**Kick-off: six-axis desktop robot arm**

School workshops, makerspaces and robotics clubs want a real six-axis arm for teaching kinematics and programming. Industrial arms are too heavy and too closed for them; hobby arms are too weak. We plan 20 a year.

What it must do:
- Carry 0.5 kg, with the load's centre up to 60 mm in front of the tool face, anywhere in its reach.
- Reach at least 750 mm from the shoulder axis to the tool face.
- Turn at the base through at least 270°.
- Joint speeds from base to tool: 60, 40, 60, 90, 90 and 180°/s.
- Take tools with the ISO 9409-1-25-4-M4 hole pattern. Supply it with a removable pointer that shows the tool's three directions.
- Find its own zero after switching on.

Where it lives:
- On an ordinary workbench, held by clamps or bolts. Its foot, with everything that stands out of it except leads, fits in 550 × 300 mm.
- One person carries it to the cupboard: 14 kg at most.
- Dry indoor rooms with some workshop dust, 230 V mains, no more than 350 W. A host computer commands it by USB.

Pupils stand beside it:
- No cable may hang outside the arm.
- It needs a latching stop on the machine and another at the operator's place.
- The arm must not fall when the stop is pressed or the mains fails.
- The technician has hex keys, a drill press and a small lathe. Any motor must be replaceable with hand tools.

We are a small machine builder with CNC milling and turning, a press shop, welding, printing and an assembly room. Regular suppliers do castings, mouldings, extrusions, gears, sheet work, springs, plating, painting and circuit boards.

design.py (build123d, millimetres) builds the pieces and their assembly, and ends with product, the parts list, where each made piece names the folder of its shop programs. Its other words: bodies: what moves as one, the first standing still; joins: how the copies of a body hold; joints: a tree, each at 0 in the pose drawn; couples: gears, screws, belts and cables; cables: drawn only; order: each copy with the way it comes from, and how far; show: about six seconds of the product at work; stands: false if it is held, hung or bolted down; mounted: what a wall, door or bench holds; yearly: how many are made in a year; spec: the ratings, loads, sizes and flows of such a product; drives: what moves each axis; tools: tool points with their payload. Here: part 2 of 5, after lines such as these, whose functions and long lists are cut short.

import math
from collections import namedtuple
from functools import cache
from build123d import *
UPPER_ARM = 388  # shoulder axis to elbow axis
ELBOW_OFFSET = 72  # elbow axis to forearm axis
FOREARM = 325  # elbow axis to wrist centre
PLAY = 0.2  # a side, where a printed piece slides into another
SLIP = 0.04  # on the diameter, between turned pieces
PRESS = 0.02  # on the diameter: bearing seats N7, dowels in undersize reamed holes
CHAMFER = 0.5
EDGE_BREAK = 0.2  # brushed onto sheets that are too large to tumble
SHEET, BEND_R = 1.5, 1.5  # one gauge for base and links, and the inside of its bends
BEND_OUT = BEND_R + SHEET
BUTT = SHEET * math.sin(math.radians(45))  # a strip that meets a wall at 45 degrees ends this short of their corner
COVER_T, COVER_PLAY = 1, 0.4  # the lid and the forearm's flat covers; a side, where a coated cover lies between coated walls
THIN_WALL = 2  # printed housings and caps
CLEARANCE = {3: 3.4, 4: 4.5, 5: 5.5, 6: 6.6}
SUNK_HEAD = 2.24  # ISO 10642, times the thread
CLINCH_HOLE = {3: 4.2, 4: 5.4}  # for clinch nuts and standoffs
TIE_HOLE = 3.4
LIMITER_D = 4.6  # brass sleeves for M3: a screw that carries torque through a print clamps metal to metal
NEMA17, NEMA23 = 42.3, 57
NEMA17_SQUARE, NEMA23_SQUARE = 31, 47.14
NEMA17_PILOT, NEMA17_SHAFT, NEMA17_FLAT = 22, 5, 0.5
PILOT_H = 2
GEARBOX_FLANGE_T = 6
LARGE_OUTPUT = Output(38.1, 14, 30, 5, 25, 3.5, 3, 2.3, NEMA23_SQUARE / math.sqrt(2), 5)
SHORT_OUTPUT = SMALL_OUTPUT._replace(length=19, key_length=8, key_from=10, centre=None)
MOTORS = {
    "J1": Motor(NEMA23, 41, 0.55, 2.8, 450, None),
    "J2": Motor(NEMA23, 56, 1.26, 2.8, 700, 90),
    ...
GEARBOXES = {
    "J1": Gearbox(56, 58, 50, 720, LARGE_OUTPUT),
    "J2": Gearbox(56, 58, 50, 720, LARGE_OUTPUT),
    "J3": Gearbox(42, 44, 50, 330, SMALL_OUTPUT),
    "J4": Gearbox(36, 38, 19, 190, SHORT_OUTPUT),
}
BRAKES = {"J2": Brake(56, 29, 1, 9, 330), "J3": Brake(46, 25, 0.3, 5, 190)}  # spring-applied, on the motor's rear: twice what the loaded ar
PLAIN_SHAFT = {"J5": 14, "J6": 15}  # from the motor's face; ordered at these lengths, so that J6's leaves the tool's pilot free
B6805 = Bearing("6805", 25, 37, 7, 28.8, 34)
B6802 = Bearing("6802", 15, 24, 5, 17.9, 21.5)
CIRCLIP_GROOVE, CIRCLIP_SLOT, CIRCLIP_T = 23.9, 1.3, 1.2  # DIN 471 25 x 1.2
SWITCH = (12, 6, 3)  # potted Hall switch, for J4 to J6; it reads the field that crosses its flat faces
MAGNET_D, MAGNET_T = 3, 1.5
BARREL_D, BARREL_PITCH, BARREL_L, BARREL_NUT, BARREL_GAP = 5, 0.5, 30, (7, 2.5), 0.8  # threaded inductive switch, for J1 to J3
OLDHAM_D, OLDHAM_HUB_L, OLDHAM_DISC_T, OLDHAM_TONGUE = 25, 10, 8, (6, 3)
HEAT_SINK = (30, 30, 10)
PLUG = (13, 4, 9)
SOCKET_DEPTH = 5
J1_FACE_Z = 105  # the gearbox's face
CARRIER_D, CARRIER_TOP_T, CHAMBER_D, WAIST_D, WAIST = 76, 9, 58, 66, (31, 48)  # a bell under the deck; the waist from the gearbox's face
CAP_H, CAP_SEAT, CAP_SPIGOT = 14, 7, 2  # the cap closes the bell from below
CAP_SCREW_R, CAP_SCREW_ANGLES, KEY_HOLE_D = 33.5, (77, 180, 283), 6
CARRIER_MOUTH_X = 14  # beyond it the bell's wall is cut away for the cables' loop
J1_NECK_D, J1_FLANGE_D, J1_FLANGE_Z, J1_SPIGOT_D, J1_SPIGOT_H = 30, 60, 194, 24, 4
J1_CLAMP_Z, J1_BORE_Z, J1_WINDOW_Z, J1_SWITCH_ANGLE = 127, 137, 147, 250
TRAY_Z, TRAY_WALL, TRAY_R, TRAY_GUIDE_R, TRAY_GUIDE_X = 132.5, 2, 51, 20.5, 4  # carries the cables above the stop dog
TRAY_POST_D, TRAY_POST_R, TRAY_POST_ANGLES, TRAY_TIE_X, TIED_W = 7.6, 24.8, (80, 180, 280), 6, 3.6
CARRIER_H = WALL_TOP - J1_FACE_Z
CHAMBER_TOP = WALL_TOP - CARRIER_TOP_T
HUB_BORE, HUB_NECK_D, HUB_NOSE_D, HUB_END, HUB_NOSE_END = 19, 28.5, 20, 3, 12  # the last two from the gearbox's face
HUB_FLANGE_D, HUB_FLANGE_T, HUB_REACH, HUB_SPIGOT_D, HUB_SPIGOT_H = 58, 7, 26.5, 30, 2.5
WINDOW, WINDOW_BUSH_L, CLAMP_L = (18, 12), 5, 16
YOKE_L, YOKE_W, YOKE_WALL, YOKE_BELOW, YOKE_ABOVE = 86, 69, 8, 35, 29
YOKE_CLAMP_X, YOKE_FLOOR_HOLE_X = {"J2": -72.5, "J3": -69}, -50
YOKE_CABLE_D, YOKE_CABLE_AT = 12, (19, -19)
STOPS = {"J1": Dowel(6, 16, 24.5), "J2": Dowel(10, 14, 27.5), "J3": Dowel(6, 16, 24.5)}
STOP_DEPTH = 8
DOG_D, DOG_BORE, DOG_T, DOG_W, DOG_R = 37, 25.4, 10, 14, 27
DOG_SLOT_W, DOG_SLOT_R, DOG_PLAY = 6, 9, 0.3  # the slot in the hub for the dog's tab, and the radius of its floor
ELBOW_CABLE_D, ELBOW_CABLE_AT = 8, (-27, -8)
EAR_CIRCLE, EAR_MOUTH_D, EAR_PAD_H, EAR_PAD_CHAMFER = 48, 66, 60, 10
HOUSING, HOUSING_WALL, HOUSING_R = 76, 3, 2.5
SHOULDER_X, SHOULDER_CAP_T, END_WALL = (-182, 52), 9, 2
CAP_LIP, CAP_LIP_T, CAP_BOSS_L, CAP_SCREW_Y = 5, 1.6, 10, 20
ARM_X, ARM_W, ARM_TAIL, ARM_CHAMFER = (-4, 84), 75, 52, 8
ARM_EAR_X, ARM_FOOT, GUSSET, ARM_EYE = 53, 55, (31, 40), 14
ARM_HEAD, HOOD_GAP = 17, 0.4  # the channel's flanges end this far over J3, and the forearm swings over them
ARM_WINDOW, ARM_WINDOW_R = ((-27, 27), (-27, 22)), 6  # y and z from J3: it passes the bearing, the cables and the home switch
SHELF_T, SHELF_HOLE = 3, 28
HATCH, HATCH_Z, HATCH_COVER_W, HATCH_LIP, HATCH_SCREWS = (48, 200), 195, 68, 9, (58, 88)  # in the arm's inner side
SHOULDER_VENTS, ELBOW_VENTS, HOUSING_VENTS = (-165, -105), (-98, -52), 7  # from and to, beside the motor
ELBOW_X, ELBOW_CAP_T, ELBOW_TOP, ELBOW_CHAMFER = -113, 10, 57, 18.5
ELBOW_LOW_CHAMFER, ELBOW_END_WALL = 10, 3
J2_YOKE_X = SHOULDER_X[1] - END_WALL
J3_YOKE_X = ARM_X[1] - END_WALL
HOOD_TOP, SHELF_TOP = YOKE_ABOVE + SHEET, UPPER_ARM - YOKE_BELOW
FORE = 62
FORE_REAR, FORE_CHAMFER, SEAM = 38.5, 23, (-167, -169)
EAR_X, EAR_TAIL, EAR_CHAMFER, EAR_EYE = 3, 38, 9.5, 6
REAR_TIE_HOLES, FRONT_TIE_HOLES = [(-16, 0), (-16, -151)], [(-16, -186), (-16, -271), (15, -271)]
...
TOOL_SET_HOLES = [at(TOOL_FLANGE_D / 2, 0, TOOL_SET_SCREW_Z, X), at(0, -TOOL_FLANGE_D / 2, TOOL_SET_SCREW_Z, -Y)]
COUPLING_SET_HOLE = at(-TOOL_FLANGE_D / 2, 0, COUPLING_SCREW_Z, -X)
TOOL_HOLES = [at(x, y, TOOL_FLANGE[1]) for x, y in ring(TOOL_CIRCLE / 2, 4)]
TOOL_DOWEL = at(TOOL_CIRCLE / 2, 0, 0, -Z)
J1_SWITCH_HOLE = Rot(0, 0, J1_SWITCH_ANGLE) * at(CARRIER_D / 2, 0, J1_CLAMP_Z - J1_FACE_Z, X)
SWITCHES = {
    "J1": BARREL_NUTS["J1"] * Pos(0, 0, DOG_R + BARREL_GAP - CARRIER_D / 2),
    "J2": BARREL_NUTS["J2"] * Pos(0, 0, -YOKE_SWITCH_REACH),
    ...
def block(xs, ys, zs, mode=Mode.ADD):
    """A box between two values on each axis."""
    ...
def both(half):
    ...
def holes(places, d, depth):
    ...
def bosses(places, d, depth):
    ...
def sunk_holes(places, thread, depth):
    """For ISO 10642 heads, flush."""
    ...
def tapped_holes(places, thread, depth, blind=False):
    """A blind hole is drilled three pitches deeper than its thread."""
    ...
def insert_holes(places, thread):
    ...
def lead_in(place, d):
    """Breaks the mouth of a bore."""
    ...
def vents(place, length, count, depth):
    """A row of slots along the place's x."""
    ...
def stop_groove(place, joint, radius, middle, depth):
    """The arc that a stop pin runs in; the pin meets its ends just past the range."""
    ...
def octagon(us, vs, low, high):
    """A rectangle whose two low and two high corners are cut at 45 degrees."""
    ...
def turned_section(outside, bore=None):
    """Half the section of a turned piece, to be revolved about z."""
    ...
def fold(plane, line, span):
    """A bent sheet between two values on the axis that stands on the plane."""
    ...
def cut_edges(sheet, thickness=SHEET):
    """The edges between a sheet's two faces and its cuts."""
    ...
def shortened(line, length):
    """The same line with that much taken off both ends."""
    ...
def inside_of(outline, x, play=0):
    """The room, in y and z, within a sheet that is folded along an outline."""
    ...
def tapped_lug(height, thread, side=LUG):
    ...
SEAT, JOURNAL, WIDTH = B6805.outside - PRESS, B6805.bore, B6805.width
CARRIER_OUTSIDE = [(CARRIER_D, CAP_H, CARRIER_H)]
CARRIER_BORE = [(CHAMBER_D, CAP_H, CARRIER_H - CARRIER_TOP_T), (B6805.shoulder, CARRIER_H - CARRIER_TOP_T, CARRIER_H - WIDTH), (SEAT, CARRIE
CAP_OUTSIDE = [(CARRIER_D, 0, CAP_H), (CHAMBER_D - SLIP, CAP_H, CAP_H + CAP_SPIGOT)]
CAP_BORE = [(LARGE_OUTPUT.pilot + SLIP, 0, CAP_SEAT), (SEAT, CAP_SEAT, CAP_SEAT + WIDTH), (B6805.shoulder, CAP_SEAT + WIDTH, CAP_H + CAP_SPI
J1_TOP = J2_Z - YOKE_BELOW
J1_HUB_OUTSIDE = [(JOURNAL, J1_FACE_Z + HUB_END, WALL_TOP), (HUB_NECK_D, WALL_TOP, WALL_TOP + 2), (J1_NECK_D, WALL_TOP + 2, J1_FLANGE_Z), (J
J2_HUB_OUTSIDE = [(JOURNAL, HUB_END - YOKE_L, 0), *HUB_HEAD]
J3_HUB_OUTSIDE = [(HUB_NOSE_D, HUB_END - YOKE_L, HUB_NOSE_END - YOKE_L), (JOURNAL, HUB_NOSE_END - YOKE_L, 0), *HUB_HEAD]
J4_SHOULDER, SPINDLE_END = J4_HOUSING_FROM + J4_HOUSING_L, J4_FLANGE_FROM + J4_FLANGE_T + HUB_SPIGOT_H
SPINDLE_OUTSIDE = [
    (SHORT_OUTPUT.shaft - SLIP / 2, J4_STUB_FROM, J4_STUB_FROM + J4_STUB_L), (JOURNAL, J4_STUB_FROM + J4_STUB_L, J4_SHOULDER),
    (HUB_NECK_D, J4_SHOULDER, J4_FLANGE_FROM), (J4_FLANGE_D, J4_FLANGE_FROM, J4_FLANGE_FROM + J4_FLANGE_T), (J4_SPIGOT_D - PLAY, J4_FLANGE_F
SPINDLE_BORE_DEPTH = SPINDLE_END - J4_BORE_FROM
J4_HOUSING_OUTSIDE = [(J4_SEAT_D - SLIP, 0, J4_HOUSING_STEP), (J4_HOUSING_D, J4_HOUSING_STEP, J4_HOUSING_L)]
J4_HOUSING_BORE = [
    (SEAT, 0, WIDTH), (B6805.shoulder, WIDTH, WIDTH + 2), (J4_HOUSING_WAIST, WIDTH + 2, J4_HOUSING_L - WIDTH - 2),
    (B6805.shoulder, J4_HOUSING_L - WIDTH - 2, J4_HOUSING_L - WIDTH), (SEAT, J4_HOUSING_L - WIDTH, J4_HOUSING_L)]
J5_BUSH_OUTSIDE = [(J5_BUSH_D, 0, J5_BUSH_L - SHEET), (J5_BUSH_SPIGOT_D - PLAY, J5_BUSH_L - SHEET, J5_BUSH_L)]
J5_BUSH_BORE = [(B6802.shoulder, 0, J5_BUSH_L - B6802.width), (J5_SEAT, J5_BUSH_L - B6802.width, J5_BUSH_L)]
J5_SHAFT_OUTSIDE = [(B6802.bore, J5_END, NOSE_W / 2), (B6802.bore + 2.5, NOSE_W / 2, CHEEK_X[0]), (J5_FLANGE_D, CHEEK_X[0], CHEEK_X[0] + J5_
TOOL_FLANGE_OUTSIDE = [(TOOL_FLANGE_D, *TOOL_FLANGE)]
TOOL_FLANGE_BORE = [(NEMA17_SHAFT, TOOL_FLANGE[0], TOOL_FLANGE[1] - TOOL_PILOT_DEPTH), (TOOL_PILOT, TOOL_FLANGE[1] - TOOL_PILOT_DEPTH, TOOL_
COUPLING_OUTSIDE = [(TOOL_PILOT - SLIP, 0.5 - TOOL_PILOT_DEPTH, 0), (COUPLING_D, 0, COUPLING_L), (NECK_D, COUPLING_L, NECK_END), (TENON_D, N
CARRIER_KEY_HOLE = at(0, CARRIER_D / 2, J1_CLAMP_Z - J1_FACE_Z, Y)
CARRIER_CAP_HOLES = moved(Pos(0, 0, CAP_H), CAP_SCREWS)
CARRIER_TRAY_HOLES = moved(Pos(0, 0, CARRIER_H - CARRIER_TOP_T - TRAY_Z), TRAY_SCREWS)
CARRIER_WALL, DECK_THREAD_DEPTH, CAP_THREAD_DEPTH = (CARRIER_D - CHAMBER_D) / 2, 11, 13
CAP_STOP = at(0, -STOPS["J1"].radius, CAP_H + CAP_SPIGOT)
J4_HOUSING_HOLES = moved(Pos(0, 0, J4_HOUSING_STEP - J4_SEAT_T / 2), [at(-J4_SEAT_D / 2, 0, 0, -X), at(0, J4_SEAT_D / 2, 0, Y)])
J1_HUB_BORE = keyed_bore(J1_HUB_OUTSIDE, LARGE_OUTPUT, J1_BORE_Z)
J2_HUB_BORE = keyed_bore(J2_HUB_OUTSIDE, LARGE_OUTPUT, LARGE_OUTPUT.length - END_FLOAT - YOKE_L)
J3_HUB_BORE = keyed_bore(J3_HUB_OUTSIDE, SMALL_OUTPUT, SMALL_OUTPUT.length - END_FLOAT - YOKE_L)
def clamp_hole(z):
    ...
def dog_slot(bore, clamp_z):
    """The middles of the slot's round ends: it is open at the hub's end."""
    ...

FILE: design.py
def keyways_and_clamp(bore, output, clamp_z):
    """DIN 6885 keyway toward +x, the slot for the dog's tab toward -x, where the bearings carry least, and the clamp screw's way toward +y."""
    start, end = dog_slot(bore, clamp_z)
    block((0, output.shaft / 2 + output.key_in_hub), both(output.key / 2), bore[0][1:], CUT)
    with BuildSketch(at(-DOG_SLOT_R, 0, (start + end) / 2, -X, Z), mode=Mode.PRIVATE) as slot:
        SlotCenterToCenter(end - start, DOG_SLOT_W)
    extrude(slot.sketch, JOURNAL, mode=CUT)
    holes([clamp_hole(clamp_z)], CLEARANCE[5], JOURNAL / 2)


def circlip_groove(bearing_face):
    with BuildSketch(Plane.XY.offset(bearing_face)) as groove:
        Circle(JOURNAL / 2 + 1)
        Circle(CIRCLIP_GROOVE / 2, mode=CUT)
    return groove.sketch


def cable_window(place, length, width):
    """A slot through one wall of a hollow shaft."""
    with BuildSketch(place) as window:
        SlotOverall(length, width)
    return window.sketch


def make_j1_carrier():
    with BuildPart() as carrier:
        revolve(turned_section(CARRIER_OUTSIDE, CARRIER_BORE))
        with BuildSketch(Plane.XY.offset(WAIST[0])):
            Circle(CARRIER_D)
            Circle(WAIST_D / 2, mode=CUT)
        extrude(amount=WAIST[1] - WAIST[0], mode=CUT)
        block((CARRIER_MOUTH_X, CARRIER_D), both(CARRIER_D), CARRIER_BORE[0][1:], CUT)
        tapped_holes(moved_by(LARGE_HOLES, CARRIER_H), 4, DECK_THREAD_DEPTH, blind=True)
        tapped_holes(CARRIER_CAP_HOLES, 4, CAP_THREAD_DEPTH, blind=True)
        tapped_holes(CARRIER_TRAY_HOLES, 3, CARRIER_TOP_T)
        tapped_holes([J1_SWITCH_HOLE], BARREL_D, CARRIER_WALL + 1)
        holes([CARRIER_KEY_HOLE], KEY_HOLE_D, CARRIER_WALL + 1)
    return carrier.part


def make_j1_carrier_cap():
    with BuildPart() as cap:
        revolve(turned_section(CAP_OUTSIDE, CAP_BORE))
        tapped_holes(moved_by(LARGE_HOLES, CAP_H), 5, CAP_H)
        holes(CAP_SCREWS, CLEARANCE[4], CAP_H)
        holes([CAP_STOP], STOPS["J1"].d - PRESS, STOP_DEPTH)
    return cap.part


def make_j1_cable_tray():
    """The cables run in along the outer wall, turn back in a U and lie round the hub inside the guide; as J1 turns, the U rolls along the floor."""
    inside, height, mouth = CHAMBER_D / 2 - PLAY, CHAMBER_TOP - TRAY_Z, CARRIER_MOUTH_X + 2 * PLAY
    with BuildSketch() as outer_wall:
        Circle(TRAY_R)
        Circle(TRAY_R - TRAY_WALL, mode=CUT)
        with Locations((mouth, 0)):
            Rectangle(TRAY_R, 2 * TRAY_R, align=(Align.MIN, Align.CENTER), mode=Mode.INTERSECT)
        fillet(outer_wall.vertices().group_by(Axis.Y)[0], 1)
    with BuildPart() as tray:
        with BuildSketch(Plane.XY.offset(TRAY_Z)):  # the floor
            Circle(TRAY_R)
            with Locations((mouth, 0)):
                Rectangle(2 * TRAY_R, 2 * TRAY_R, align=(Align.MAX, Align.CENTER), mode=CUT)
            Circle(inside)
            Circle(JOURNAL / 2 + 1, mode=CUT)
        extrude(amount=TRAY_WALL)
        with BuildSketch(Plane.XY.offset(TRAY_Z)):
            Circle(TRAY_GUIDE_R + TRAY_WALL)  # the guide, with its posts
            with Locations((TRAY_GUIDE_X, 0)):
                Rectangle(TRAY_R, 2 * TRAY_R, align=(Align.MIN, Align.CENTER), mode=CUT)
            for angle in TRAY_POST_ANGLES:
                with Locations(polar(TRAY_POST_R - TRAY_POST_D / 2, angle)):
                    SlotCenterToCenter(TRAY_POST_D, TRAY_POST_D, rotation=angle)
            Circle(TRAY_GUIDE_R, mode=CUT)
            add(outer_wall.sketch)
            with Locations((0, TRAY_EXIT_Y)):  # the cables are tied to this tongue
                Rectangle(mouth + 1, TRAY_WALL, align=Align.MIN)
        extrude(amount=height)
        block((0, mouth + 1), (TRAY_EXIT_Y - TIED_W, TRAY_EXIT_Y), (TRAY_Z, TRAY_Z + TRAY_WALL))
        sunk_holes(TRAY_SCREWS, 3, height)
    return tray.part


def make_j1_hub():
    with BuildPart() as hub:
        revolve(turned_section(J1_HUB_OUTSIDE, J1_HUB_BORE))
        extrude(circlip_groove(J1_FACE_Z + CAP_SEAT), -CIRCLIP_SLOT, mode=CUT)
        keyways_and_clamp(J1_HUB_BORE, LARGE_OUTPUT, J1_CLAMP_Z)
        extrude(cable_window(J1_WINDOW, *WINDOW), -JOURNAL / 2, mode=CUT)
        holes(J1_FLANGE_SCREWS, CLEARANCE[5], J1_TOP - J1_FLANGE_Z)
    return hub.part


def ear_hub(joint, outside, bore):
    with BuildPart() as hub:
        revolve(turned_section(outside, bore))
        keyways_and_clamp(bore, GEARBOXES[joint].output, YOKE_CLAMP_X[joint])
        tapped_holes(HUB_HOLES, 5, HUB_FLANGE_T)
        tapped_holes([HUB_FLAGS[joint]], 4, HUB_FLANGE_T)
    return hub.part


def make_j2_hub():
    return ear_hub("J2", J2_HUB_OUTSIDE, J2_HUB_BORE)


def make_j3_hub():
    return ear_hub("J3", J3_HUB_OUTSIDE, J3_HUB_BORE)


DOG_SCREW, DOG_THREAD_DEPTH = at(0, DOG_R, DOG_T / 2, Y), DOG_R - DOG_BORE / 2 + 0.5


@cache
def make_stop_dog():
    with BuildPart() as dog:  # keyed to its hub by the tab; its lug meets the stop pins, and its screw clamps the hub to the shaft
        with BuildSketch():
            Rectangle(DOG_W, 2 * DOG_R, align=(Align.CENTER, Align.MIN))
            Circle(DOG_R, mode=Mode.INTERSECT)
            Circle(DOG_D / 2)
            Circle(DOG_BORE / 2, mode=CUT)
            with Locations((-DOG_SLOT_R - DOG_PLAY, 0)):
                Rectangle(DOG_SLOT_W, DOG_SLOT_W - DOG_PLAY, align=(Align.MAX, Align.CENTER))
        extrude(amount=DOG_T)
        tapped_holes([DOG_SCREW], 5, DOG_THREAD_DEPTH)
    return dog.part


def make_j4_spindle():
    mouth = at(0, 0, SPINDLE_END)
    with BuildPart() as spindle:
        revolve(turned_section(SPINDLE_OUTSIDE))
        holes([mouth], HUB_BORE, SPINDLE_BORE_DEPTH)
        lead_in(mouth, HUB_BORE)
        extrude(circlip_groove(J4_HOUSING_FROM), -CIRCLIP_SLOT, mode=CUT)
        extrude(cable_window(J4_WINDOW, *WINDOW), -JOURNAL / 2, mode=CUT)
        with BuildSketch(J4_STUB_KEY):
            SlotOverall(SHORT_OUTPUT.key_length, SHORT_OUTPUT.key)
        extrude(amount=SHORT_OUTPUT.key, mode=CUT)
        sunk_holes(J4_FLANGE_SCREWS, 4, J4_FLANGE_T)
        holes([J4_STOP], WRIST_PIN[0] - PRESS, J4_FLANGE_T)
        holes([J4_MAGNET], MAGNET_D + 0.1, MAGNET_T)
    return spindle.part


def make_j4_bearing_housing():
    with BuildPart() as housing:
        revolve(turned_section(J4_HOUSING_OUTSIDE, J4_HOUSING_BORE))
        tapped_holes(J4_HOUSING_HOLES, 4, 8)
    return housing.part


@cache
def make_j5_bearing_bush():
    with BuildPart() as bush:  # welded into a nose plate
        revolve(turned_section(J5_BUSH_OUTSIDE, J5_BUSH_BORE))
    return bush.part


J5_FLANGE_HOLES = [at(x, y, CHEEK_X[0] + J5_FLANGE_T) for x, y in ring(CHEEK_CIRCLE / 2, 4, 0)]
J5_CROSS_HOLE = at(0, -B6802.bore / 2, J5_PIN_X, -Y)
J5_BORE_DEPTH = J5_WINDOW[1] + 1 - J5_END


def make_j5_shaft():
    with BuildPart() as shaft:
        revolve(turned_section(J5_SHAFT_OUTSIDE))
        holes([at(0, 0, J5_END, -Z)], J5_BORE, J5_BORE_DEPTH)
        lead_in(at(0, 0, J5_END, -Z), J5_BORE)
        extrude(cable_window(at(0, 0, sum(J5_WINDOW) / 2, -Y, Z), J5_WINDOW[1] - J5_WINDOW[0], J5_WINDOW_W), B6802.bore, mode=CUT)
        tapped_holes(J5_FLANGE_HOLES, 3, J5_FLANGE_T)
        holes([J5_CROSS_HOLE], J5_PIN[0] - PRESS, B6802.bore)
    return shaft.part


TOOL_THREAD_DEPTH = 7


def make_tool_flange():
    width, depth, inward = NOTCH
    with BuildPart() as flange:
        revolve(turned_section(TOOL_FLANGE_OUTSIDE, TOOL_FLANGE_BORE))
        tapped_holes(TOOL_SET_HOLES, 4, TOOL_FLANGE_D / 2)
        tapped_holes([COUPLING_SET_HOLE], 3, TOOL_FLANGE_D / 2 - 6)
        tapped_holes(TOOL_HOLES, 4, TOOL_THREAD_DEPTH, blind=True)
        holes([at(TOOL_CIRCLE / 2, 0, TOOL_FLANGE[1])], TOOL_PIN_HOLE, TOOL_PIN_DEPTH)
        holes([J6_MAGNET], MAGNET_D + 0.1, MAGNET_T)
        with BuildSketch(Plane.XY.offset(TOOL_FLANGE[1])):
            with PolarLocations(TOOL_FLANGE_D / 2 + inward, 4):
                SlotOverall(4 * inward, width)
        extrude(amount=-depth, mode=CUT)
    return flange.part


def make_tool_coupling():
    with BuildPart() as coupling:
        revolve(turned_section(COUPLING_OUTSIDE))
        holes([TOOL_DOWEL], TOOL_PIN - PRESS, TOOL_PIN_DEPTH + 1)
    return coupling.part


# ================================================================ yokes: gearbox on one wall, support bearing in the other
def yoke(joint, round_top):
    output = GEARBOXES[joint].output
    with BuildPart() as channel:
        with BuildSketch(Plane.YZ):
            with Locations((0, -YOKE_BELOW)):
                Rectangle(YOKE_W, YOKE_BELOW + (0 if round_top else YOKE_ABOVE), align=(Align.CENTER, Align.MIN))
            Circle(YOKE_W / 2)
            with Locations((0, YOKE_ABOVE)):
                Rectangle(YOKE_W, YOKE_W, align=(Align.CENTER, Align.MIN), mode=CUT)
        extrude(amount=-YOKE_L)
        block((YOKE_WALL - YOKE_L, -YOKE_WALL), both(YOKE_W), (YOKE_WALL - YOKE_BELOW, YOKE_W), CUT)
        holes([ALONG_X], SEAT, WIDTH)
        holes([ALONG_X], B6805.shoulder, YOKE_WALL)
        lead_in(ALONG_X, SEAT)
        holes([at(0, *YOKE_CABLE_AT, X)], YOKE_CABLE_D, YOKE_WALL)
        tapped_holes([YOKE_SWITCH_HOLES[joint]], BARREL_D, YOKE_WALL)
        holes([at(-YOKE_L, 0, 0, -X)], output.pilot + SLIP, YOKE_WALL)
        lead_in(at(-YOKE_L, 0, 0, -X), output.pilot + SLIP)
        holes(moved_by(stop_pins(joint), YOKE_WALL), STOPS[joint].d - PRESS, YOKE_WALL)
        holes([at(YOKE_FLOOR_HOLE_X, 0, -YOKE_BELOW, -Z)], J1_SPIGOT_D, YOKE_WALL)
        lead_in(at(YOKE_FLOOR_HOLE_X, 0, -YOKE_BELOW, -Z), J1_SPIGOT_D)
    return channel.part


YOKE_GEARBOX_FACE = at(-YOKE_L, 0, 0, -X)
YOKE_FLANGE_HOLES = [at(YOKE_FLOOR_HOLE_X + x, y, -YOKE_BELOW, -Z) for x, y in ring(EAR_CIRCLE / 2, 6, 30)]
HOOD_THREAD_DEPTH = 6


def make_shoulder_yoke():
    with BuildPart() as shoulder:
        add(yoke("J2", round_top=False))
        tapped_holes(moved(YOKE_GEARBOX_FACE, LARGE_HOLES), 5, YOKE_WALL)
        tapped_holes(YOKE_FLANGE_HOLES, 5, YOKE_WALL)
        tapped_holes(SHOULDER_YOKE_HOLES, 4, YOKE_WALL)
    return shoulder.part


def make_elbow_yoke():
    with BuildPart() as elbow:
        add(yoke("J3", round_top=True))
        holes(moved(YOKE_GEARBOX_FACE, SMALL_HOLES), CLEARANCE[3], YOKE_WALL)
        holes([at(-YOKE_L, *ELBOW_CABLE_AT, -X)], ELBOW_CABLE_D, YOKE_WALL)
        holes(ELBOW_YOKE_HOLES, CLEARANCE[4], YOKE_WALL)
        tapped_holes(ELBOW_HOUSING_HOLES, 4, YOKE_WALL)
        tapped_holes(HOOD_HOLES, 3, HOOD_THREAD_DEPTH, blind=True)
    return elbow.part


# ================================================================ printed housings and caps
SHOULDER_OUTLINE = octagon(both(HOUSING / 2), both(HOUSING / 2), 0, 0)
ELBOW_OUTLINE = octagon(both(HOUSING / 2), (-HOUSING / 2, ELBOW_TOP), ELBOW_LOW_CHAMFER, ELBOW_CHAMFER)


def housing_section(outline, x, inset=0):
    with BuildSketch(Plane.YZ.offset(x)) as section:
        Polygon(*outline, align=None)
        if inset:
            offset(amount=-inset, kind=Kind.INTERSECTION)
        else:
            fillet(section.vertices(), HOUSING_R)
    return section.sketch


def housing_vents(xs, wall):
    """Air comes in below the motor and leaves behind it."""
    for y, z, out in ((0, -HOUSING / 2, -Z), (HOUSING / 2, 0, Y)):
        vents(at(sum(xs) / 2, y, z, out), xs[1] - xs[0], HOUSING_VENTS, wall)


def make_shoulder_housing():
    start, end = SHOULDER_X
    with BuildPart() as housing:
        extrude(housing_section(SHOULDER_OUTLINE, start), end - start)
        extrude(housing_section(SHOULDER_OUTLINE, start, HOUSING_WALL), J2_YOKE_X - start, mode=CUT)
        extrude(housing_section(SHOULDER_OUTLINE, start, THIN_WALL), J2_YOKE_X - YOKE_L - start, mode=CUT)  # beyond the yoke it is only a cover
        holes([at(end, 0, 0, X)], EAR_MOUTH_D, END_WALL)
        holes([at(0, 0, -HOUSING / 2, -Z)], J1_FLANGE_D + 1, HOUSING_WALL)
        holes([at(J2_YOKE_X + YOKE_CLAMP_X["J2"], 0, HOUSING / 2)], 5, HOUSING_WALL)  # reaches the J2 clamp screw, so that the drive comes out alone
        sunk_holes(moved(Pos(J2_YOKE_X, 0, -HOUSING_WALL), SHOULDER_YOKE_HOLES), 4, HOUSING_WALL)
        holes(moved(Pos(start, 0, 0), CAP_HOLES), CLEARANCE[3], HOUSING_WALL)
        housing_vents(SHOULDER_VENTS, HOUSING_WALL)
    return housing.part


def make_elbow_housing():
    end = ARM_X[0]
    with BuildPart() as housing:
        extrude(housing_section(ELBOW_OUTLINE, ELBOW_X), end - ELBOW_X)
        extrude(housing_section(ELBOW_OUTLINE, ELBOW_X, THIN_WALL), end - ELBOW_END_WALL - ELBOW_X, mode=CUT)
        holes([at(end, 0, 0, X)], GEARBOXES["J3"].d + 1, ELBOW_END_WALL)
        holes([at(end, *ELBOW_CABLE_AT, X)], ELBOW_CABLE_D - 1, ELBOW_END_WALL)
        holes(moved(Pos(J3_YOKE_X - ELBOW_END_WALL, 0, 0), ELBOW_HOUSING_HOLES), CLEARANCE[4], ELBOW_END_WALL)
        holes(moved(Pos(ELBOW_X, 0, 0), CAP_HOLES), CLEARANCE[3], THIN_WALL)
        housing_vents(ELBOW_VENTS, THIN_WALL)
    return housing.part


def end_cap(outline, thickness):
    """x = 0 is the housing's open end. Two bosses on the lip take screws from below."""
    floor = THIN_WALL - HOUSING / 2
    with BuildPart() as cap:
        extrude(housing_section(outline, 0), -thickness)
        extrude(housing_section(outline, 0, THIN_WALL + PLAY), CAP_LIP)
        extrude(housing_section(outline, THIN_WALL - thickness, THIN_WALL + PLAY + CAP_LIP_T), thickness + CAP_LIP, mode=CUT)
        for side in (-1, 1):
            block((THIN_WALL - thickness, CAP_BOSS_L), (side * CAP_SCREW_Y - 4.5, side * CAP_SCREW_Y + 4.5), (floor, floor + 7))
        insert_holes(moved_by(CAP_HOLES, -THIN_WALL), 3)
    return cap.part


def make_shoulder_cap():
    return end_cap(SHOULDER_OUTLINE, SHOULDER_CAP_T)


def make_elbow_cap():
    return end_cap(ELBOW_OUTLINE, ELBOW_CAP_T)

# ================================================================ links: laser-cut 5052, folded, welded into boxes, dressed flush and coated
# Each line runs through the corners of a sheet's outer face
ARM_LINE = [(ARM_X[0] + SHEET, ARM_W / 2), (ARM_X[1], ARM_W / 2), (ARM_X[1], -ARM_W / 2), (ARM_X[0], -ARM_W / 2)]  # x and y; the back laps the rear flange
ARM_OUTLINE = octagon(both(ARM_W / 2), (-ARM_TAIL, UPPER_ARM + HOOD_TOP), ARM_CHAMFER, HOOD_TOP - ARM_HEAD)  # y and z
HEEL_LINE = shortened([ARM_OUTLINE[k] for k in (2, 1, 0, 7)], BUTT)
HOOD_LINE = shortened([(y, z - UPPER_ARM) for y, z in ARM_OUTLINE[6:2:-1]], SHEET + HOOD_GAP)
BACK_LINE = [(ARM_EAR_X, SHEET - ARM_TAIL), (ARM_EAR_X, ARM_FOOT), (ARM_X[0], ARM_FOOT), (ARM_X[0], SHELF_TOP - SHEET)]  # x and z
HATCH_LINE = [(ARM_X[0] - SHEET + x, HATCH_Z + side * (HATCH[1] / 2 - COVER_PLAY)) for x, side in ((HATCH_LIP, -1), (0, -1), (0, 1), (HATCH_LIP, 1))]
FORE_LINE = [(-FORE / 2, FORE / 2), (FORE / 2, FORE / 2), (FORE / 2, -FORE / 2), (-FORE / 2, -FORE / 2)]  # x and z
FLAT_HALF = FORE / 2 - BEND_OUT  # of the forearm's web, between its bends
RIM_LINE = [  # y and z
    (FORE_REAR - FORE_CHAMFER - BEND_R, ROOM), (FORE_REAR, FLAT_HALF - FORE_CHAMFER), (FORE_REAR, EAR_CHAMFER - ELBOW_OFFSET - EAR_TAIL),
    (FORE_REAR - EAR_CHAMFER, -ELBOW_OFFSET - EAR_TAIL), (EAR_CHAMFER - FORE_REAR, -ELBOW_OFFSET - EAR_TAIL),
    (-FORE_REAR, EAR_CHAMFER - ELBOW_OFFSET - EAR_TAIL), (-FORE_REAR, -ROOM)]
RIM_TOP = (FORE_REAR - FORE_CHAMFER, FLAT_HALF)  # where the web's chamfer meets its upper bend
FLOOR_LINE = [(EAR_X, SHEET - ELBOW_OFFSET - EAR_TAIL), (EAR_X, -ROOM), (-ROOM, -ROOM)]  # x and z
NOSE_TIP = -FOREARM - NOSE_L
NOSE_CORNERS = [(NOSE_TIP + NOSE_CHAMFER, -FORE / 2), (NOSE_TIP, NOSE_CHAMFER - FORE / 2), (NOSE_TIP, FORE / 2 - NOSE_CHAMFER), (NOSE_TIP + NOSE_CHAMFER, FORE / 2)]
NOSE_LINE = shortened(NOSE_CORNERS, BUTT)


def ear_holes(x, z, eye):
    """Six screws round an eye."""
    holes([at(x, 0, z, X)], eye, SHEET)
    holes(moved(at(x - HUB_REACH, 0, z, X), HUB_HOLES), CLEARANCE[5], SHEET)


def ear_pad(joint, width):
    """Lies between a hub's flange, at z = 0, and the link's web. It takes the hub's spigot, and carries the moment to the walls."""
    with BuildPart() as pad:
        with BuildSketch():
            Polygon(*octagon(both(width / 2), both(EAR_PAD_H / 2), EAR_PAD_CHAMFER, EAR_PAD_CHAMFER), align=None)
            Circle(HUB_SPIGOT_D / 2, mode=CUT)
        extrude(amount=EAR_PAD_T[joint])
        holes(moved_by(HUB_HOLES, EAR_PAD_T[joint] - HUB_REACH), CLEARANCE[5], EAR_PAD_T[joint])
    return pad.part


def make_j2_ear_pad():
    return ear_pad("J2", ARM_W - 2 * BEND_OUT)


def make_j3_ear_pad():
    return ear_pad("J3", 2 * (FORE_REAR - SHEET))


def make_upper_arm():
    """A channel from the J2 ear to over J3; its web is the arm's outer side."""
    (inner, outer), (ys, zs) = ARM_X, ARM_WINDOW
    with BuildPart() as arm:
        fold(Plane.XY, ARM_LINE, (ARM_CHAMFER - ARM_TAIL, UPPER_ARM + ARM_HEAD))
        with BuildSketch(Plane.XZ) as step:  # over the shoulder housing, with its gusset
            Polygon((inner - BEND_OUT, -ARM_TAIL), (ARM_EAR_X, -ARM_TAIL), (ARM_EAR_X, GUSSET[1]), (GUSSET[0], ARM_FOOT), (inner, ARM_FOOT),
                    (inner, ARM_FOOT + 2 * BEND_OUT), (inner - BEND_OUT, ARM_FOOT + 2 * BEND_OUT), align=None)
            fillet(step.vertices().sort_by_distance((inner, ARM_FOOT, 0))[0], BEND_OUT)
        extrude(amount=ARM_W, both=True, mode=CUT)
        front, *_, rear = arm.edges(Select.LAST).filter_by(Plane.XZ).group_by(Axis.Y)
        chamfer((front + rear).filter_by_position(Axis.X, inner, ARM_EAR_X), EDGE_BREAK)
        with BuildSketch(Plane.YZ.offset(outer)):  # the web runs on past both ends of its bends
            Polygon(*ARM_OUTLINE, align=None)
            Rectangle(ARM_W - 2 * BEND_OUT, 3 * UPPER_ARM, mode=Mode.INTERSECT)
        extrude(amount=-SHEET)
        with BuildSketch(at(outer, sum(ys) / 2, UPPER_ARM + sum(zs) / 2, X)):
            RectangleRounded(ys[1] - ys[0], zs[1] - zs[0], ARM_WINDOW_R)
        extrude(amount=-SHEET, mode=CUT)
        ear_holes(outer, 0, ARM_EYE)
    return arm.part


def make_upper_arm_heel():
    with BuildPart() as heel:
        fold(Plane.YZ, HEEL_LINE, (ARM_EAR_X, ARM_X[1] - SHEET))
    return heel.part


def make_upper_arm_back():
    with BuildPart() as back:  # closes the channel into a box, down to the ear's mouth
        fold(Plane.XZ, BACK_LINE, both(ARM_W / 2 - SHEET))
        extrude(inside_of(ARM_OUTLINE, ARM_X[0]), ARM_X[1] - ARM_X[0], mode=Mode.INTERSECT)
        block((ARM_X[0], ARM_X[0] + SHEET), (0, ARM_W / 2), (ARM_FOOT + 2 * BEND_OUT, BACK_LINE[-1][1]))
        chamfer(cut_edges(back.part).group_by(Axis.X)[0], EDGE_BREAK)
        holes([at(ARM_EAR_X, 0, 0, -X)], EAR_MOUTH_D, SHEET)
        with BuildSketch(at(ARM_X[0], 0, HATCH_Z, X)):
            RectangleRounded(*HATCH, 2 * COVER_PLAY)
        extrude(amount=SHEET, mode=CUT)
        holes(HATCH_HOLES, CLINCH_HOLE[3], SHEET)
    return back.part


def make_upper_arm_shelf():
    with BuildPart() as shelf:  # carries the elbow yoke
        block((ARM_X[0] + SHEET, ARM_X[1] - SHEET), both(ARM_W / 2 - SHEET), (SHELF_TOP - SHELF_T, SHELF_TOP))
        chamfer(shelf.edges().filter_by(Axis.Z).group_by(Axis.X)[-1], BEND_R)
        holes([at(J3_YOKE_X + YOKE_FLOOR_HOLE_X, 0, SHELF_TOP)], SHELF_HOLE, SHELF_T)
        holes(SHELF_HOLES, CLINCH_HOLE[4], SHELF_T)
    return shelf.part


def make_upper_arm_cover():
    with BuildPart() as cover:  # its two lips find the hatch
        fold(Plane.XZ, HATCH_LINE, both(HATCH[0] / 2 - COVER_PLAY))
        block((ARM_X[0] - SHEET, ARM_X[0]), both(HATCH_COVER_W / 2), (HATCH_LINE[1][1] + 2 * BEND_OUT, HATCH_LINE[2][1] - 2 * BEND_OUT))
        holes(moved_by(HATCH_HOLES, SHEET), CLEARANCE[3], SHEET)
    return cover.part


def make_elbow_hood():
    with BuildPart() as hood:  # lies on the yoke, under the forearm
        fold(Plane.YZ, HOOD_LINE, (ARM_X[0] + COVER_PLAY, ARM_X[1] - SHEET - COVER_PLAY))
        holes(moved(Pos(J3_YOKE_X, 0, SHEET), HOOD_HOLES), CLEARANCE[3], SHEET)
    return hood.part


def make_rear_forearm():
    """A channel that is open on its inner side; its web runs on down as the J3 ear."""
    half, root = FORE / 2, -FORE_REAR - SHEET
    with BuildPart() as link:
        fold(Plane.XZ, FORE_LINE, (SEAM[0], RIM_TOP[0]))
        block(both(half), (root, FORE_REAR), (-half, -FLAT_HALF), CUT)
        with BuildSketch(Plane.YZ.offset(half)):
            Polygon(RIM_TOP, *RIM_LINE[1:-1], (-FORE_REAR, FLAT_HALF), align=None)
        extrude(amount=-SHEET)
        with BuildSketch(at(half, root + SHEET / 2, -FLAT_HALF, X, Z)):  # relief at the ear's root
            SlotOverall(2 * SHEET, SHEET)
        extrude(amount=-SHEET, mode=CUT)
        ear_holes(half, -ELBOW_OFFSET, EAR_EYE)
        holes([at(x, y, half) for x, y in REAR_TIE_HOLES], TIE_HOLE, SHEET)
        holes(moved_by(J4_HOUSING_SCREWS[:1], SHEET), SUNK_HEAD * 4 + 1, SHEET)  # passes the screw's head
    return link.part


def make_forearm_rim():
    with BuildPart() as rim:  # round the ear, and on up as the forearm's rear wall
        fold(Plane.YZ, [RIM_TOP, *RIM_LINE[1:]], (-FORE / 2, ROOM))
        fold(Plane.YZ, [RIM_LINE[0], RIM_TOP], (-FORE / 2, FLAT_HALF))
        block((-FORE / 2, EAR_X), both(FORE), (-ELBOW_OFFSET - EAR_TAIL, -ROOM), CUT)
    return rim.part


def make_forearm_floor():
    with BuildPart() as floor:  # the ear's inner wall, and the floor that laps the channel's lower flange
        fold(Plane.XZ, FLOOR_LINE, both(FORE_REAR - SHEET))
        extrude(inside_of([*RIM_LINE[2:-1], (-FORE_REAR, 0), (FORE_REAR, 0)], -ROOM), FORE, mode=Mode.INTERSECT)
        block((-ROOM, EAR_X - BEND_OUT), (FLOOR_LAP_Y, 0), (-ROOM, SHEET - ROOM))
        holes([at(EAR_X, 0, -ELBOW_OFFSET, -X)], EAR_MOUTH_D, SHEET)
    return floor.part


def bulkhead(y, play=0):
    """The section inside the forearm's channel; its corners clear the bends."""
    with BuildSketch(Plane.ZX.offset(y)) as section:
        Polygon(*octagon(both(ROOM - play), both(ROOM - play), 0, BEND_R), align=None)
    return section.sketch


J4_IN_FOREARM = FORE_AXIS.inverse() * DRIVE["J4"]
J4_SWITCH_IN_FOREARM = FORE_AXIS.inverse() * SWITCHES["J4"]
J4_GEARBOX_FACE, J4_SEAT_FACE, J4_RING_FACE = J4_IN_FOREARM * at(0, 0, 0, -Z), at(0, J4_SEAT_Y, 0, -Y, Z), at(0, SEAM[0], 0, -Y, Z)
J4_PILOT = SHORT_OUTPUT.pilot + SLIP
J4_GEARBOX_HOLES = moved(J4_IN_FOREARM, moved_by(SMALL_HOLES, J4_BULKHEAD))
J4_LEAD_HOLE = J4_SWITCH_IN_FOREARM * at(SWITCH[0] + J4_SWITCH_PROUD, 0, SWITCH[2] / 2, -X)
J4_RING_HOLES = moved_by(J4_RING_SCREWS, SEAM[0] - J4_SEAT_Y)
J4_PLATE_HOLES = moved(at(0, J4_FACE_Y - J4_FLANGE_T, 0, -Y, Z), J4_FLANGE_SCREWS)
COVER_THREAD_DEPTH = 6


def make_j4_gearbox_plate():
    with BuildPart() as plate:  # bored in line with the seat once both are welded in
        extrude(bulkhead(J4_FACE_Y), -J4_BULKHEAD)
        block((-ROOM, 0), (J4_FACE_Y - J4_BULKHEAD, J4_FACE_Y), (-ROOM, J4_CABLE_WAY - ROOM), CUT)  # the cables are laid in from the cover's side
        holes([J4_GEARBOX_FACE], J4_PILOT, J4_BULKHEAD)
        holes(J4_GEARBOX_HOLES, CLEARANCE[3], J4_BULKHEAD)
    return plate.part


def make_j4_seat():
    with BuildPart() as seat:  # takes the bearing housing
        extrude(bulkhead(J4_SEAT_Y), J4_SEAT_T)
        holes([J4_SEAT_FACE], J4_SEAT_D, J4_SEAT_T)
        lead_in(J4_SEAT_FACE, J4_SEAT_D)
        sunk_holes(J4_HOUSING_SCREWS, 4, ROOM)
        tapped_holes(J4_RING_HOLES, 3, J4_SEAT_T)
        tapped_holes(SEAT_COVER_HOLES, 3, COVER_THREAD_DEPTH, blind=True)
        holes([J4_LEAD_HOLE], LEAD_WAY[0], J4_SEAT_T)
    return seat.part


def make_j4_stop_ring():
    length = J4_SEAT_Y - SEAM[0]
    with BuildPart() as stop:  # printed; the stop pin runs in its groove, and the home switch lies in its pocket
        extrude(bulkhead(SEAM[0], PLAY), length)
        holes([J4_RING_FACE], J4_HOUSING_D + 2 * PLAY, length)
        stop_groove(J4_RING_FACE, "J4", J4_STOP_R, J4_SWITCH_ANGLE + 180, WRIST_PIN[1] - WRIST_PIN_GRIP - SEAM[0] + SEAM[1] + WRIST_PIN_PLAY)
        with Locations(J4_SWITCH_IN_FOREARM * Pos(0, 0, SWITCH[2])):
            Box(SWITCH[0], SWITCH[1] + PLAY, SWITCH[2] + PLAY, align=(Align.MIN, Align.CENTER, Align.MAX), mode=CUT)
            Box(length + J4_SWITCH_PROUD, LEAD_WAY[0], SWITCH[2] + PLAY, align=(Align.MIN, Align.CENTER, Align.MAX), mode=CUT)
        sunk_holes(J4_RING_SCREWS, 3, length)
    return stop.part


@cache
def make_link_lug():
    return tapped_lug(LINK_LUG_H, 3, LINK_LUG)


def make_rear_forearm_cover():
    with BuildPart() as cover:
        outline = [(SEAM[0] - SHEET, FORE / 2), (RIM_TOP[0] - BEND_OUT, FORE / 2), RIM_LINE[1], (FORE_REAR, -FORE / 2), (SEAM[0] - SHEET, -FORE / 2)]
        extrude(inside_of(outline, -ROOM - COVER_T, COVER_PLAY), COVER_T)
        holes(moved_by(REAR_COVER_HOLES, COVER_T), CLEARANCE[3], COVER_T)
    return cover.part


def make_front_forearm():
    """A channel that is open on its inner side; its flanges run on as the top and the bottom of the nose."""
    half = FORE / 2
    with BuildPart() as link:
        fold(Plane.XZ, FORE_LINE, (BODY_FRONT_Y, SEAM[1]))
        for side in (-1, 1):
            block(both(NOSE_W / 2), (NOSE_TIP + NOSE_CHAMFER, BODY_FRONT_Y), (side * ROOM, side * half))
        holes([at(x, y, half) for x, y in FRONT_TIE_HOLES], TIE_HOLE, SHEET)
        holes([at(J5_PIN_X, -FOREARM, -half, -Z)], J5_PIN[0] + 1.5, SHEET)  # for the pulley's pin
        with BuildSketch(at(BELT_WINDOW_X, J5_MOTOR_Y + sum(PLATE_TRAVEL) / 2, -half, -Z, Y)):  # the belt is hooked on and its tension tried through this
            SlotOverall(*BELT_WINDOW)
        extrude(amount=-SHEET, mode=CUT)
    return link.part


def make_nose_strip():
    with BuildPart() as strip:
        fold(Plane.YZ, NOSE_LINE, both(NOSE_W / 2))
    return strip.part


def nose_plate(x):
    with BuildPart() as plate:
        extrude(inside_of([*NOSE_CORNERS, (NOSE_PLATE_Y + SHEET, FORE / 2), (NOSE_PLATE_Y + SHEET, -FORE / 2)], x), SHEET)
        holes([at(x, -FOREARM, 0, -X)], J5_BUSH_SPIGOT_D, SHEET)
    return plate.part


def make_near_nose_plate():
    with BuildPart() as plate:
        add(nose_plate(NOSE_W / 2 - SHEET))
        holes([at(NOSE_W / 2, *NOSE_HOLE, X)], TIE_HOLE, SHEET)
    return plate.part


def make_far_nose_plate():
    xs, start = (-NOSE_W / 2, SHEET - NOSE_W / 2), J5_SWITCH_R - FOREARM
    with BuildPart() as plate:  # with a window for the home switch and its lead
        add(nose_plate(xs[0]))
        block(xs, (start, start + SWITCH[0] + PLAY), both((SWITCH[1] + PLAY) / 2), CUT)
        block(xs, (start, start + SWITCH[0] + LEAD_WAY[1]), both(LEAD_WAY[0] / 2), CUT)
    return plate.part


def make_j4_flange_plate():
    with BuildPart() as plate:  # takes the spindle's spigot and screws
        extrude(bulkhead(J4_PLATE_Y), -J4_PLATE_T)
        holes([at(0, J4_PLATE_Y, 0, Y)], J4_SPIGOT_D, J4_PLATE_T)
        tapped_holes(J4_PLATE_HOLES, 4, J4_PLATE_T)
        tapped_holes(PLATE_COVER_HOLES, 3, COVER_THREAD_DEPTH, blind=True)
    return plate.part


def make_front_forearm_cover():
    with BuildPart() as plate:  # vented; the J5 motor's end stands out through it into the air
        with BuildSketch(Plane.YZ.offset(-ROOM - COVER_T)):
            with Locations((BODY_FRONT_Y, 0)):
                RectangleRounded(SEAM[1] - BODY_FRONT_Y, 2 * (ROOM - COVER_PLAY), 1, align=(Align.MIN, Align.CENTER))
            with Locations((J5_MOTOR_Y, 0)):
                RectangleRounded(*J5_MOTOR_WINDOW, 3, mode=CUT)
            with Locations(*[(J5_MOTOR_Y + side * y, 0) for y in J5_VENT_YS for side in (-1, 1)]):
                SlotOverall(*J5_VENT, rotation=90, mode=CUT)
        extrude(amount=COVER_T)
        holes(moved_by(FRONT_COVER_HOLES, COVER_T), CLEARANCE[3], COVER_T)
    return plate.part


# ================================================================ J5 drive and wrist
def make_j5_motor_plate():
    with BuildPart() as plate:  # the slots set the belt's tension
        with BuildSketch():
            RectangleRounded(*PLATE, 3)
            Circle(NEMA17_PILOT / 2 + PLAY, mode=CUT)
            with GridLocations(NEMA17_SQUARE, NEMA17_SQUARE, 2, 2):
                Circle(CLEARANCE[3] / 2, mode=CUT)
            with GridLocations(PLATE_PITCH, 2 * LUG_Z, 2, 2):
                SlotCenterToCenter(PLATE_TRAVEL[1] - PLATE_TRAVEL[0], CLEARANCE[3], mode=CUT)
        extrude(amount=PLATE_T)
    return plate.part


def toothed_wheel(teeth, first, z):
    """HTD 3M grooves; the first lies at that angle."""
    tip = pitch_radius(teeth) - BELT_LAND
    with BuildSketch(Plane.XY.offset(z)) as wheel:
        Circle(tip)
        with PolarLocations(tip + 0.2, teeth, first):
            SlotOverall(3, 2, mode=CUT)
    return wheel.sketch


PULLEY_BORE = B6802.bore + 0.03  # reamed


def make_j5_pulley():
    first = 90 - math.degrees(BELT_LEAN) + 180 / PULLEY_TEETH
    with BuildPart() as pulley:
        extrude(toothed_wheel(PULLEY_TEETH, first, PULLEY_X[0]), PULLEY_X[1] - PULLEY_X[0])
        bosses([at(0, 0, PULLEY_X[0])], PULLEY_HUB_D, PULLEY_X[0] - PULLEY_HUB_X)
        holes([at(0, 0, PULLEY_X[1])], PULLEY_RECESS[1], PULLEY_X[1] - PULLEY_RECESS[0])  # the bearing's boss stands in it
        holes([at(0, 0, PULLEY_X[1])], PULLEY_BORE, PULLEY_X[1] - PULLEY_HUB_X)
        lead_in(at(0, 0, PULLEY_RECESS[0]), PULLEY_BORE)
        holes([PULLEY_PIN], J5_PIN[0], PULLEY_HUB_D)  # reamed: the pin drives it without play, on both sides of the shaft
    return pulley.part


def cheek_profile():
    """The wrist seen along J5."""
    half, rear = BLOCK_H / 2, CHEEK_REAR
    with BuildSketch(Plane.YZ) as profile:
        Polygon((BLOCK_Y[0], -half), (rear - CHEEK_CHAMFER, -half), (rear, CHEEK_CHAMFER - half), (rear, half - CHEEK_CHAMFER), (rear - CHEEK_CHAMFER, half), (BLOCK_Y[0], half), align=None)
    return profile.sketch


def buffer_pockets(side):
    """In the root of a cheek, open towards the throat."""
    with Locations(*buffer_faces(side * (THROAT[0] + CHEEK_X[0]) / 2)):
        Box(CHEEK_X[0] - THROAT[0], BUFFER[1] + PLAY, BUFFER[2], align=HANGING, mode=CUT)


@cache
def make_j5_buffer():
    with BuildPart() as buffer:  # polyurethane of 95 Shore A: J5 has no brake, and the wrist falls onto a pair of these
        Box(*BUFFER, align=HANGING)
    return buffer.part


def make_wrist_block():
    (front, back), (inside, outside), half = BLOCK_Y, CHEEK_X, BLOCK_W / 2
    j6 = at(0, front, 0, -Y, Z)
    with BuildPart() as wrist:
        with BuildSketch():
            Polygon((-half, front), (half, front), (half, back - FLARE), (half + FLARE, back), (outside, back), (outside, CHEEK_REAR), (inside, CHEEK_REAR), (inside, THROAT[1]), (THROAT[0], back), (-half, back), align=None)
        extrude(amount=BLOCK_H / 2, both=True)
        fillet(wrist.edges().filter_by(Axis.Y).group_by(Axis.X)[-1], CHEEK_R)
        extrude(cheek_profile(), outside, both=True, mode=Mode.INTERSECT)
        block((half + FLARE, half + FLARE + 1.2), (back, back + 2), both(BLOCK_H / 2 - 3), CUT)  # slit at the cheek's root
        block((-half, BLOCK_EAVE - half), BLOCK_Y, (-BLOCK_H / 2, BLOCK_H / 2 - 2), CUT)
        block(both(BAY / 2), (J6_FACE_Y, THROAT[1]), both(BAY / 2), CUT)  # the J6 motor goes in from behind
        block((-half, 0), (LEG_Y - PLAY, back), both(BAY / 2), CUT)  # and the far cheek's leg from the side
        holes([j6], NEMA17_PILOT + PLAY, BLOCK_FRONT)
        sunk_holes(moved(j6, NEMA17_HOLES), 3, BLOCK_FRONT)
        block((-J6_MAGNET_R - SWITCH[1] / 2 - 0.1, -J6_MAGNET_R + SWITCH[1] / 2 + 0.1), (J6_FACE_Y - SWITCH[2], J6_FACE_Y), both(SWITCH[0] / 2 + PLAY), CUT)
        block((-BAY / 2, -J6_MAGNET_R), (J6_FACE_Y - 2.2, J6_FACE_Y), (0, 11), CUT)  # way for the home switch's lead
        block((-BAY / 2, 2.2 - BAY / 2), (J6_FACE_Y - 2.2, J6_FACE_Y), (0, BAY / 2), CUT)
        holes([at(inside, 0, 0, -X)], J5_FLANGE_D + PLAY, J5_FLANGE_T)
        holes(CHEEK_SCREWS, LIMITER_D, outside - inside)
        buffer_pockets(1)
        with BuildSketch(J6_HEAT_SINK):  # the motor's heat leaves by the far side and from below
            Rectangle(HEAT_SINK[0] + 1, HEAT_SINK[1] + 1)
        extrude(amount=half - NEMA17 / 2, mode=CUT)
        vents(at(0, J6_MOTOR_Y, -BLOCK_H / 2, -Z, Y), J6_VENT_L, J6_VENTS, (BLOCK_H - BAY) / 2)
        sunk_holes(LEG_SCREWS, 3, (BLOCK_H - BAY) / 2)
    return wrist.part


def make_far_cheek():
    back, (inside, outside), leg = BLOCK_Y[1], CHEEK_X, BAY / 2 - PLAY
    side = BLOCK_EAVE - BLOCK_W / 2
    with BuildPart() as cheek:
        with BuildSketch():
            Polygon((-outside, FAR_CHEEK_Y), (-BLOCK_W / 2 - PLAY, FAR_CHEEK_Y), (-BLOCK_W / 2 - PLAY, back + PLAY), (-THROAT[0], back + PLAY), (-inside, THROAT[1]), (-inside, CHEEK_REAR), (-outside, CHEEK_REAR), align=None)
        extrude(amount=BLOCK_H / 2, both=True)
        fillet(cheek.edges().filter_by(Axis.Y).group_by(Axis.X)[0], CHEEK_R)
        extrude(cheek_profile(), outside, both=True, mode=Mode.INTERSECT)
        block((side, leg), (LEG_Y, back), (-BAY / 2, leg))  # the leg closes the motor's bay
        block((-inside, -THROAT[0]), (FAR_CHEEK_Y, back + PLAY), both(leg))
        block((side + 2, leg), (LEG_Y, back - 3), both(LEG_GROOVE / 2), CUT)
        block((side + 2, 4.5 - BAY / 2), (LEG_Y, LEG_Y + 4), (0, leg), CUT)  # way for the home switch's lead
        insert_holes(moved_by(LEG_SCREWS, (BAY - BLOCK_H) / 2), 3)
        bosses([at(-NOSE_W / 2, 0, 0, X)], B6802.inner_ring + 0.5, 2)  # bears on the far bearing's inner ring
        holes([at(-NOSE_W / 2, 0, 0, X)], B6802.bore + PLAY, 0.5 - NOSE_W / 2 - J5_END)
        holes([at(-NOSE_W / 2, 0, 0, X)], J5_BORE + 2, outside - NOSE_W / 2 - 1.5)
        with BuildSketch():  # cable groove from the shaft to the bay
            Polygon((1.5 - outside, 0), (1.5 - outside, THROAT[1] + 1), (side + 2, back - 3), (side + 2, LEG_Y), (side + 10, LEG_Y), (side + 10, 0), align=None)
        extrude(amount=CABLE_GROOVE / 2, both=True, mode=CUT)
        holes([J5_MAGNET], MAGNET_D + PLAY, MAGNET_T)
        buffer_pockets(-1)
        holes([at(-(inside + outside) / 2, FAR_CHEEK_Y, BLOCK_H / 2 - 4, -Y)], 3, 6)
    return cheek.part


# ================================================================ pointer
def make_pointer_cube():
    with BuildPart() as cube:
        Box(CUBE, CUBE, CUBE)
        with Locations(*moved_by(POINTER_WAYS, CUBE / 2)):
            Box(BAR + PLAY, BAR + PLAY, POINTER_SOCKET, align=HANGING, mode=CUT)
        holes([at(0, 0, -CUBE / 2, -Z)], TENON_D + PLAY, POINTER_SOCKET)
    return cube.part


def make_pointer_bar():
    with BuildPart() as bar:
        block(both(BAR / 2), both(BAR / 2), (CUBE / 2 - POINTER_SOCKET, TIP_FROM + POINTER_SOCKET))
        chamfer(bar.edges().filter_by(Plane.XY), CHAMFER)
    return bar.part


@cache
def make_pointer_tip():
    with BuildPart() as tip:
        with BuildSketch(Plane.XY.offset(TIP_L)):
            Rectangle(TIP, TIP)
        with BuildSketch(Plane.XY.offset(TIP_L + TIP_POINT)):
            Rectangle(1.5, 1.5)
        loft()
        Box(TIP, TIP, TIP_L, align=STANDING)
        Box(BAR + PLAY, BAR + PLAY, POINTER_SOCKET, align=STANDING, mode=CUT)
    return tip.part


# ================================================================ bought: drives. z = 0 is the face that is bolted on
def motor_face(joint):
    return -GEARBOXES[joint].length if joint in GEARBOXES else 0


def motor_rear(joint):
    return motor_face(joint) - MOTORS[joint].length


def plug_place(joint):
    """The floor of a motor's socket, which lies behind the brake if there is one; z is the way the lead leaves."""
    motor, rear = MOTORS[joint], motor_rear(joint) - (BRAKES[joint].length if joint in BRAKES else 0)
    if motor.socket is None:
        return at(motor.side / 2 + 2.5, 0, rear + 12, Z, Y)
    return Rot(0, 0, motor.socket) * at(-8, 0, rear - 3, X, -Y)


def motor_socket(joint):
    with Locations(plug_place(joint) * Pos(0, 0, -2)):
        Box(PLUG[0] + 3, PLUG[1] + 2, SOCKET_DEPTH + 2, align=STANDING)
    with Locations(plug_place(joint)):
        Box(PLUG[0] + 0.1, PLUG[1] + 0.1, SOCKET_DEPTH, align=STANDING, mode=CUT)
        with Locations((PLUG[0] / 2, 0, 0)):
            Box(1.7, 1.6, SOCKET_DEPTH, align=STANDING, mode=CUT)


def corner_reliefs(top, length):
    """The corners of a 57 mm drive are cut away for its screws and their key."""
    with Locations(*[Rot(0, 0, angle) * Pos(LARGE_OUTPUT.holes + 5, 0, top) for angle in range(45, 360, 90)]):
        Box(20, 20, length, align=HANGING, mode=CUT)


def make_motor(joint):
    motor, face = MOTORS[joint], motor_face(joint)
    with BuildPart() as case:
        block(both(motor.side / 2), both(motor.side / 2), (face - motor.length, face))
        if motor.side == NEMA23:
            corner_reliefs(face, motor.length)
        else:
            chamfer(case.edges().filter_by(Axis.Z), 4.5)
        with BuildSketch(Plane.XY.offset(face - 8)):  # the laminations stand back from the end caps
            Rectangle(2 * motor.side, 2 * motor.side)
            Rectangle(motor.side - 0.6, motor.side - 0.6, mode=CUT)
        extrude(amount=17 - motor.length, mode=CUT)
        if joint not in GEARBOXES:
            bosses([at(0, 0, PILOT_H)], NEMA17_PILOT, PILOT_H)
            tapped_holes(NEMA17_HOLES, 3, 4.5)
        holes([at(0, 0, face - 8)], 0.62 * motor.side + 0.4, motor.length - 16)
        holes([at(0, 0, face + PILOT_H)], NEMA17_SHAFT + 0.1, motor.length)
        if joint in BRAKES:
            holes([at(0, 0, face - motor.length, -Z)], NEMA17_SHAFT + 0.1, PILOT_H)
        else:
            motor_socket(joint)
    return case.part


def make_brake(joint):
    """Flange, armature and coil, round the disc on the motor's shaft."""
    brake, rear = BRAKES[joint], motor_rear(joint)
    with BuildPart() as case:
        bosses([at(0, 0, rear)], brake.d, brake.length)
        with BuildSketch(Plane.XY.offset(rear - 2)):  # the dust band
            Circle(brake.d)
            Circle(brake.d / 2 - 0.5, mode=CUT)
        extrude(amount=-8, mode=CUT)
        holes([at(0, 0, rear - 2)], 0.7 * brake.d + 1, 4.3)
        holes([at(0, 0, rear)], NEMA17_SHAFT + 0.1, 9)
        motor_socket(joint)
    return case.part


def make_rotor(joint):
    motor, face = MOTORS[joint], motor_face(joint)
    end = face + 16 if joint in GEARBOXES else PLAIN_SHAFT[joint]
    with BuildPart() as rotor:
        bosses([at(0, 0, end)], NEMA17_SHAFT - 0.02, end - face + motor.length - 3)
        bosses([at(0, 0, face - 8.2)], 0.62 * motor.side, motor.length - 16.4)
        if joint in BRAKES:  # the brake's disc
            bosses([at(0, 0, motor_rear(joint) + 3)], NEMA17_SHAFT - 0.02, 11)
            bosses([at(0, 0, motor_rear(joint) - 2.15)], 0.7 * BRAKES[joint].d, 4)
        if joint in GEARBOXES:  # the sun wheel
            bosses([at(0, 0, end)], 0.2 * GEARBOXES[joint].d, 10)
        else:
            block((NEMA17_SHAFT / 2 - NEMA17_FLAT, NEMA17_SHAFT), both(NEMA17_SHAFT), (PILOT_H + 0.3, end), CUT)
    return rotor.part

def make_gearbox(joint):
    gearbox = GEARBOXES[joint]
    output, side = gearbox.output, MOTORS[joint].side
    with BuildPart() as case:
        bosses([at(0, 0, 0)], gearbox.d, gearbox.length)
        bosses([at(0, 0, PILOT_H)], output.pilot, PILOT_H)
        if output is LARGE_OUTPUT:
            block(both(side / 2), both(side / 2), (-GEARBOX_FLANGE_T, 0))
            holes(LARGE_HOLES, CLEARANCE[5], GEARBOX_FLANGE_T)
        else:
            tapped_holes(SMALL_HOLES, 3, 6)
        holes([at(0, 0, -10)], 0.8 * gearbox.d, gearbox.length - 15)
        holes([at(0, 0, PILOT_H)], output.shaft + 0.1, gearbox.length + PILOT_H)
    return case.part


def make_gearbox_output(joint):
    """The shaft with its planet carrier."""
    gearbox = GEARBOXES[joint]
    output, under = gearbox.output, 17 - gearbox.length
    with BuildPart() as shaft:
        bosses([at(0, 0, output.length)], output.shaft - 0.02, output.length - under)
        chamfer(shaft.edges().group_by(Axis.Z)[-1], CHAMFER)
        bosses([at(0, 0, -10.2)], 0.7 * gearbox.d, -10.2 - under)
        bosses([at(x, y, under) for x, y in ring(0.25 * gearbox.d, 3)], 0.3 * gearbox.d - 0.6, 11)
        with BuildSketch(key_place(output)):
            SlotOverall(output.key_length, output.key)
        extrude(amount=output.key, mode=CUT)
        if output.centre:
            tapped_holes([shaft_end(output)], output.centre, 2.5 * output.centre)
    return shaft.part


def shaft_end(output):
    return at(0, 0, output.length)


def key_place(output):
    return at(output.shaft / 2 - output.key_in_shaft, 0, output.key_from + output.key_length / 2, X, Z)


def make_key(output):
    with BuildPart() as key:
        with BuildSketch():
            SlotOverall(output.key_length, output.key)
        extrude(amount=output.key)
    return key.part


def oldham_tongue(z, play=0):
    with BuildSketch(Plane.XY.offset(z)) as tongue:
        Rectangle(OLDHAM_D + 1, OLDHAM_TONGUE[0] + play, rotation=45)
        Circle(OLDHAM_D / 2 + play, mode=Mode.INTERSECT)
    return tongue.sketch
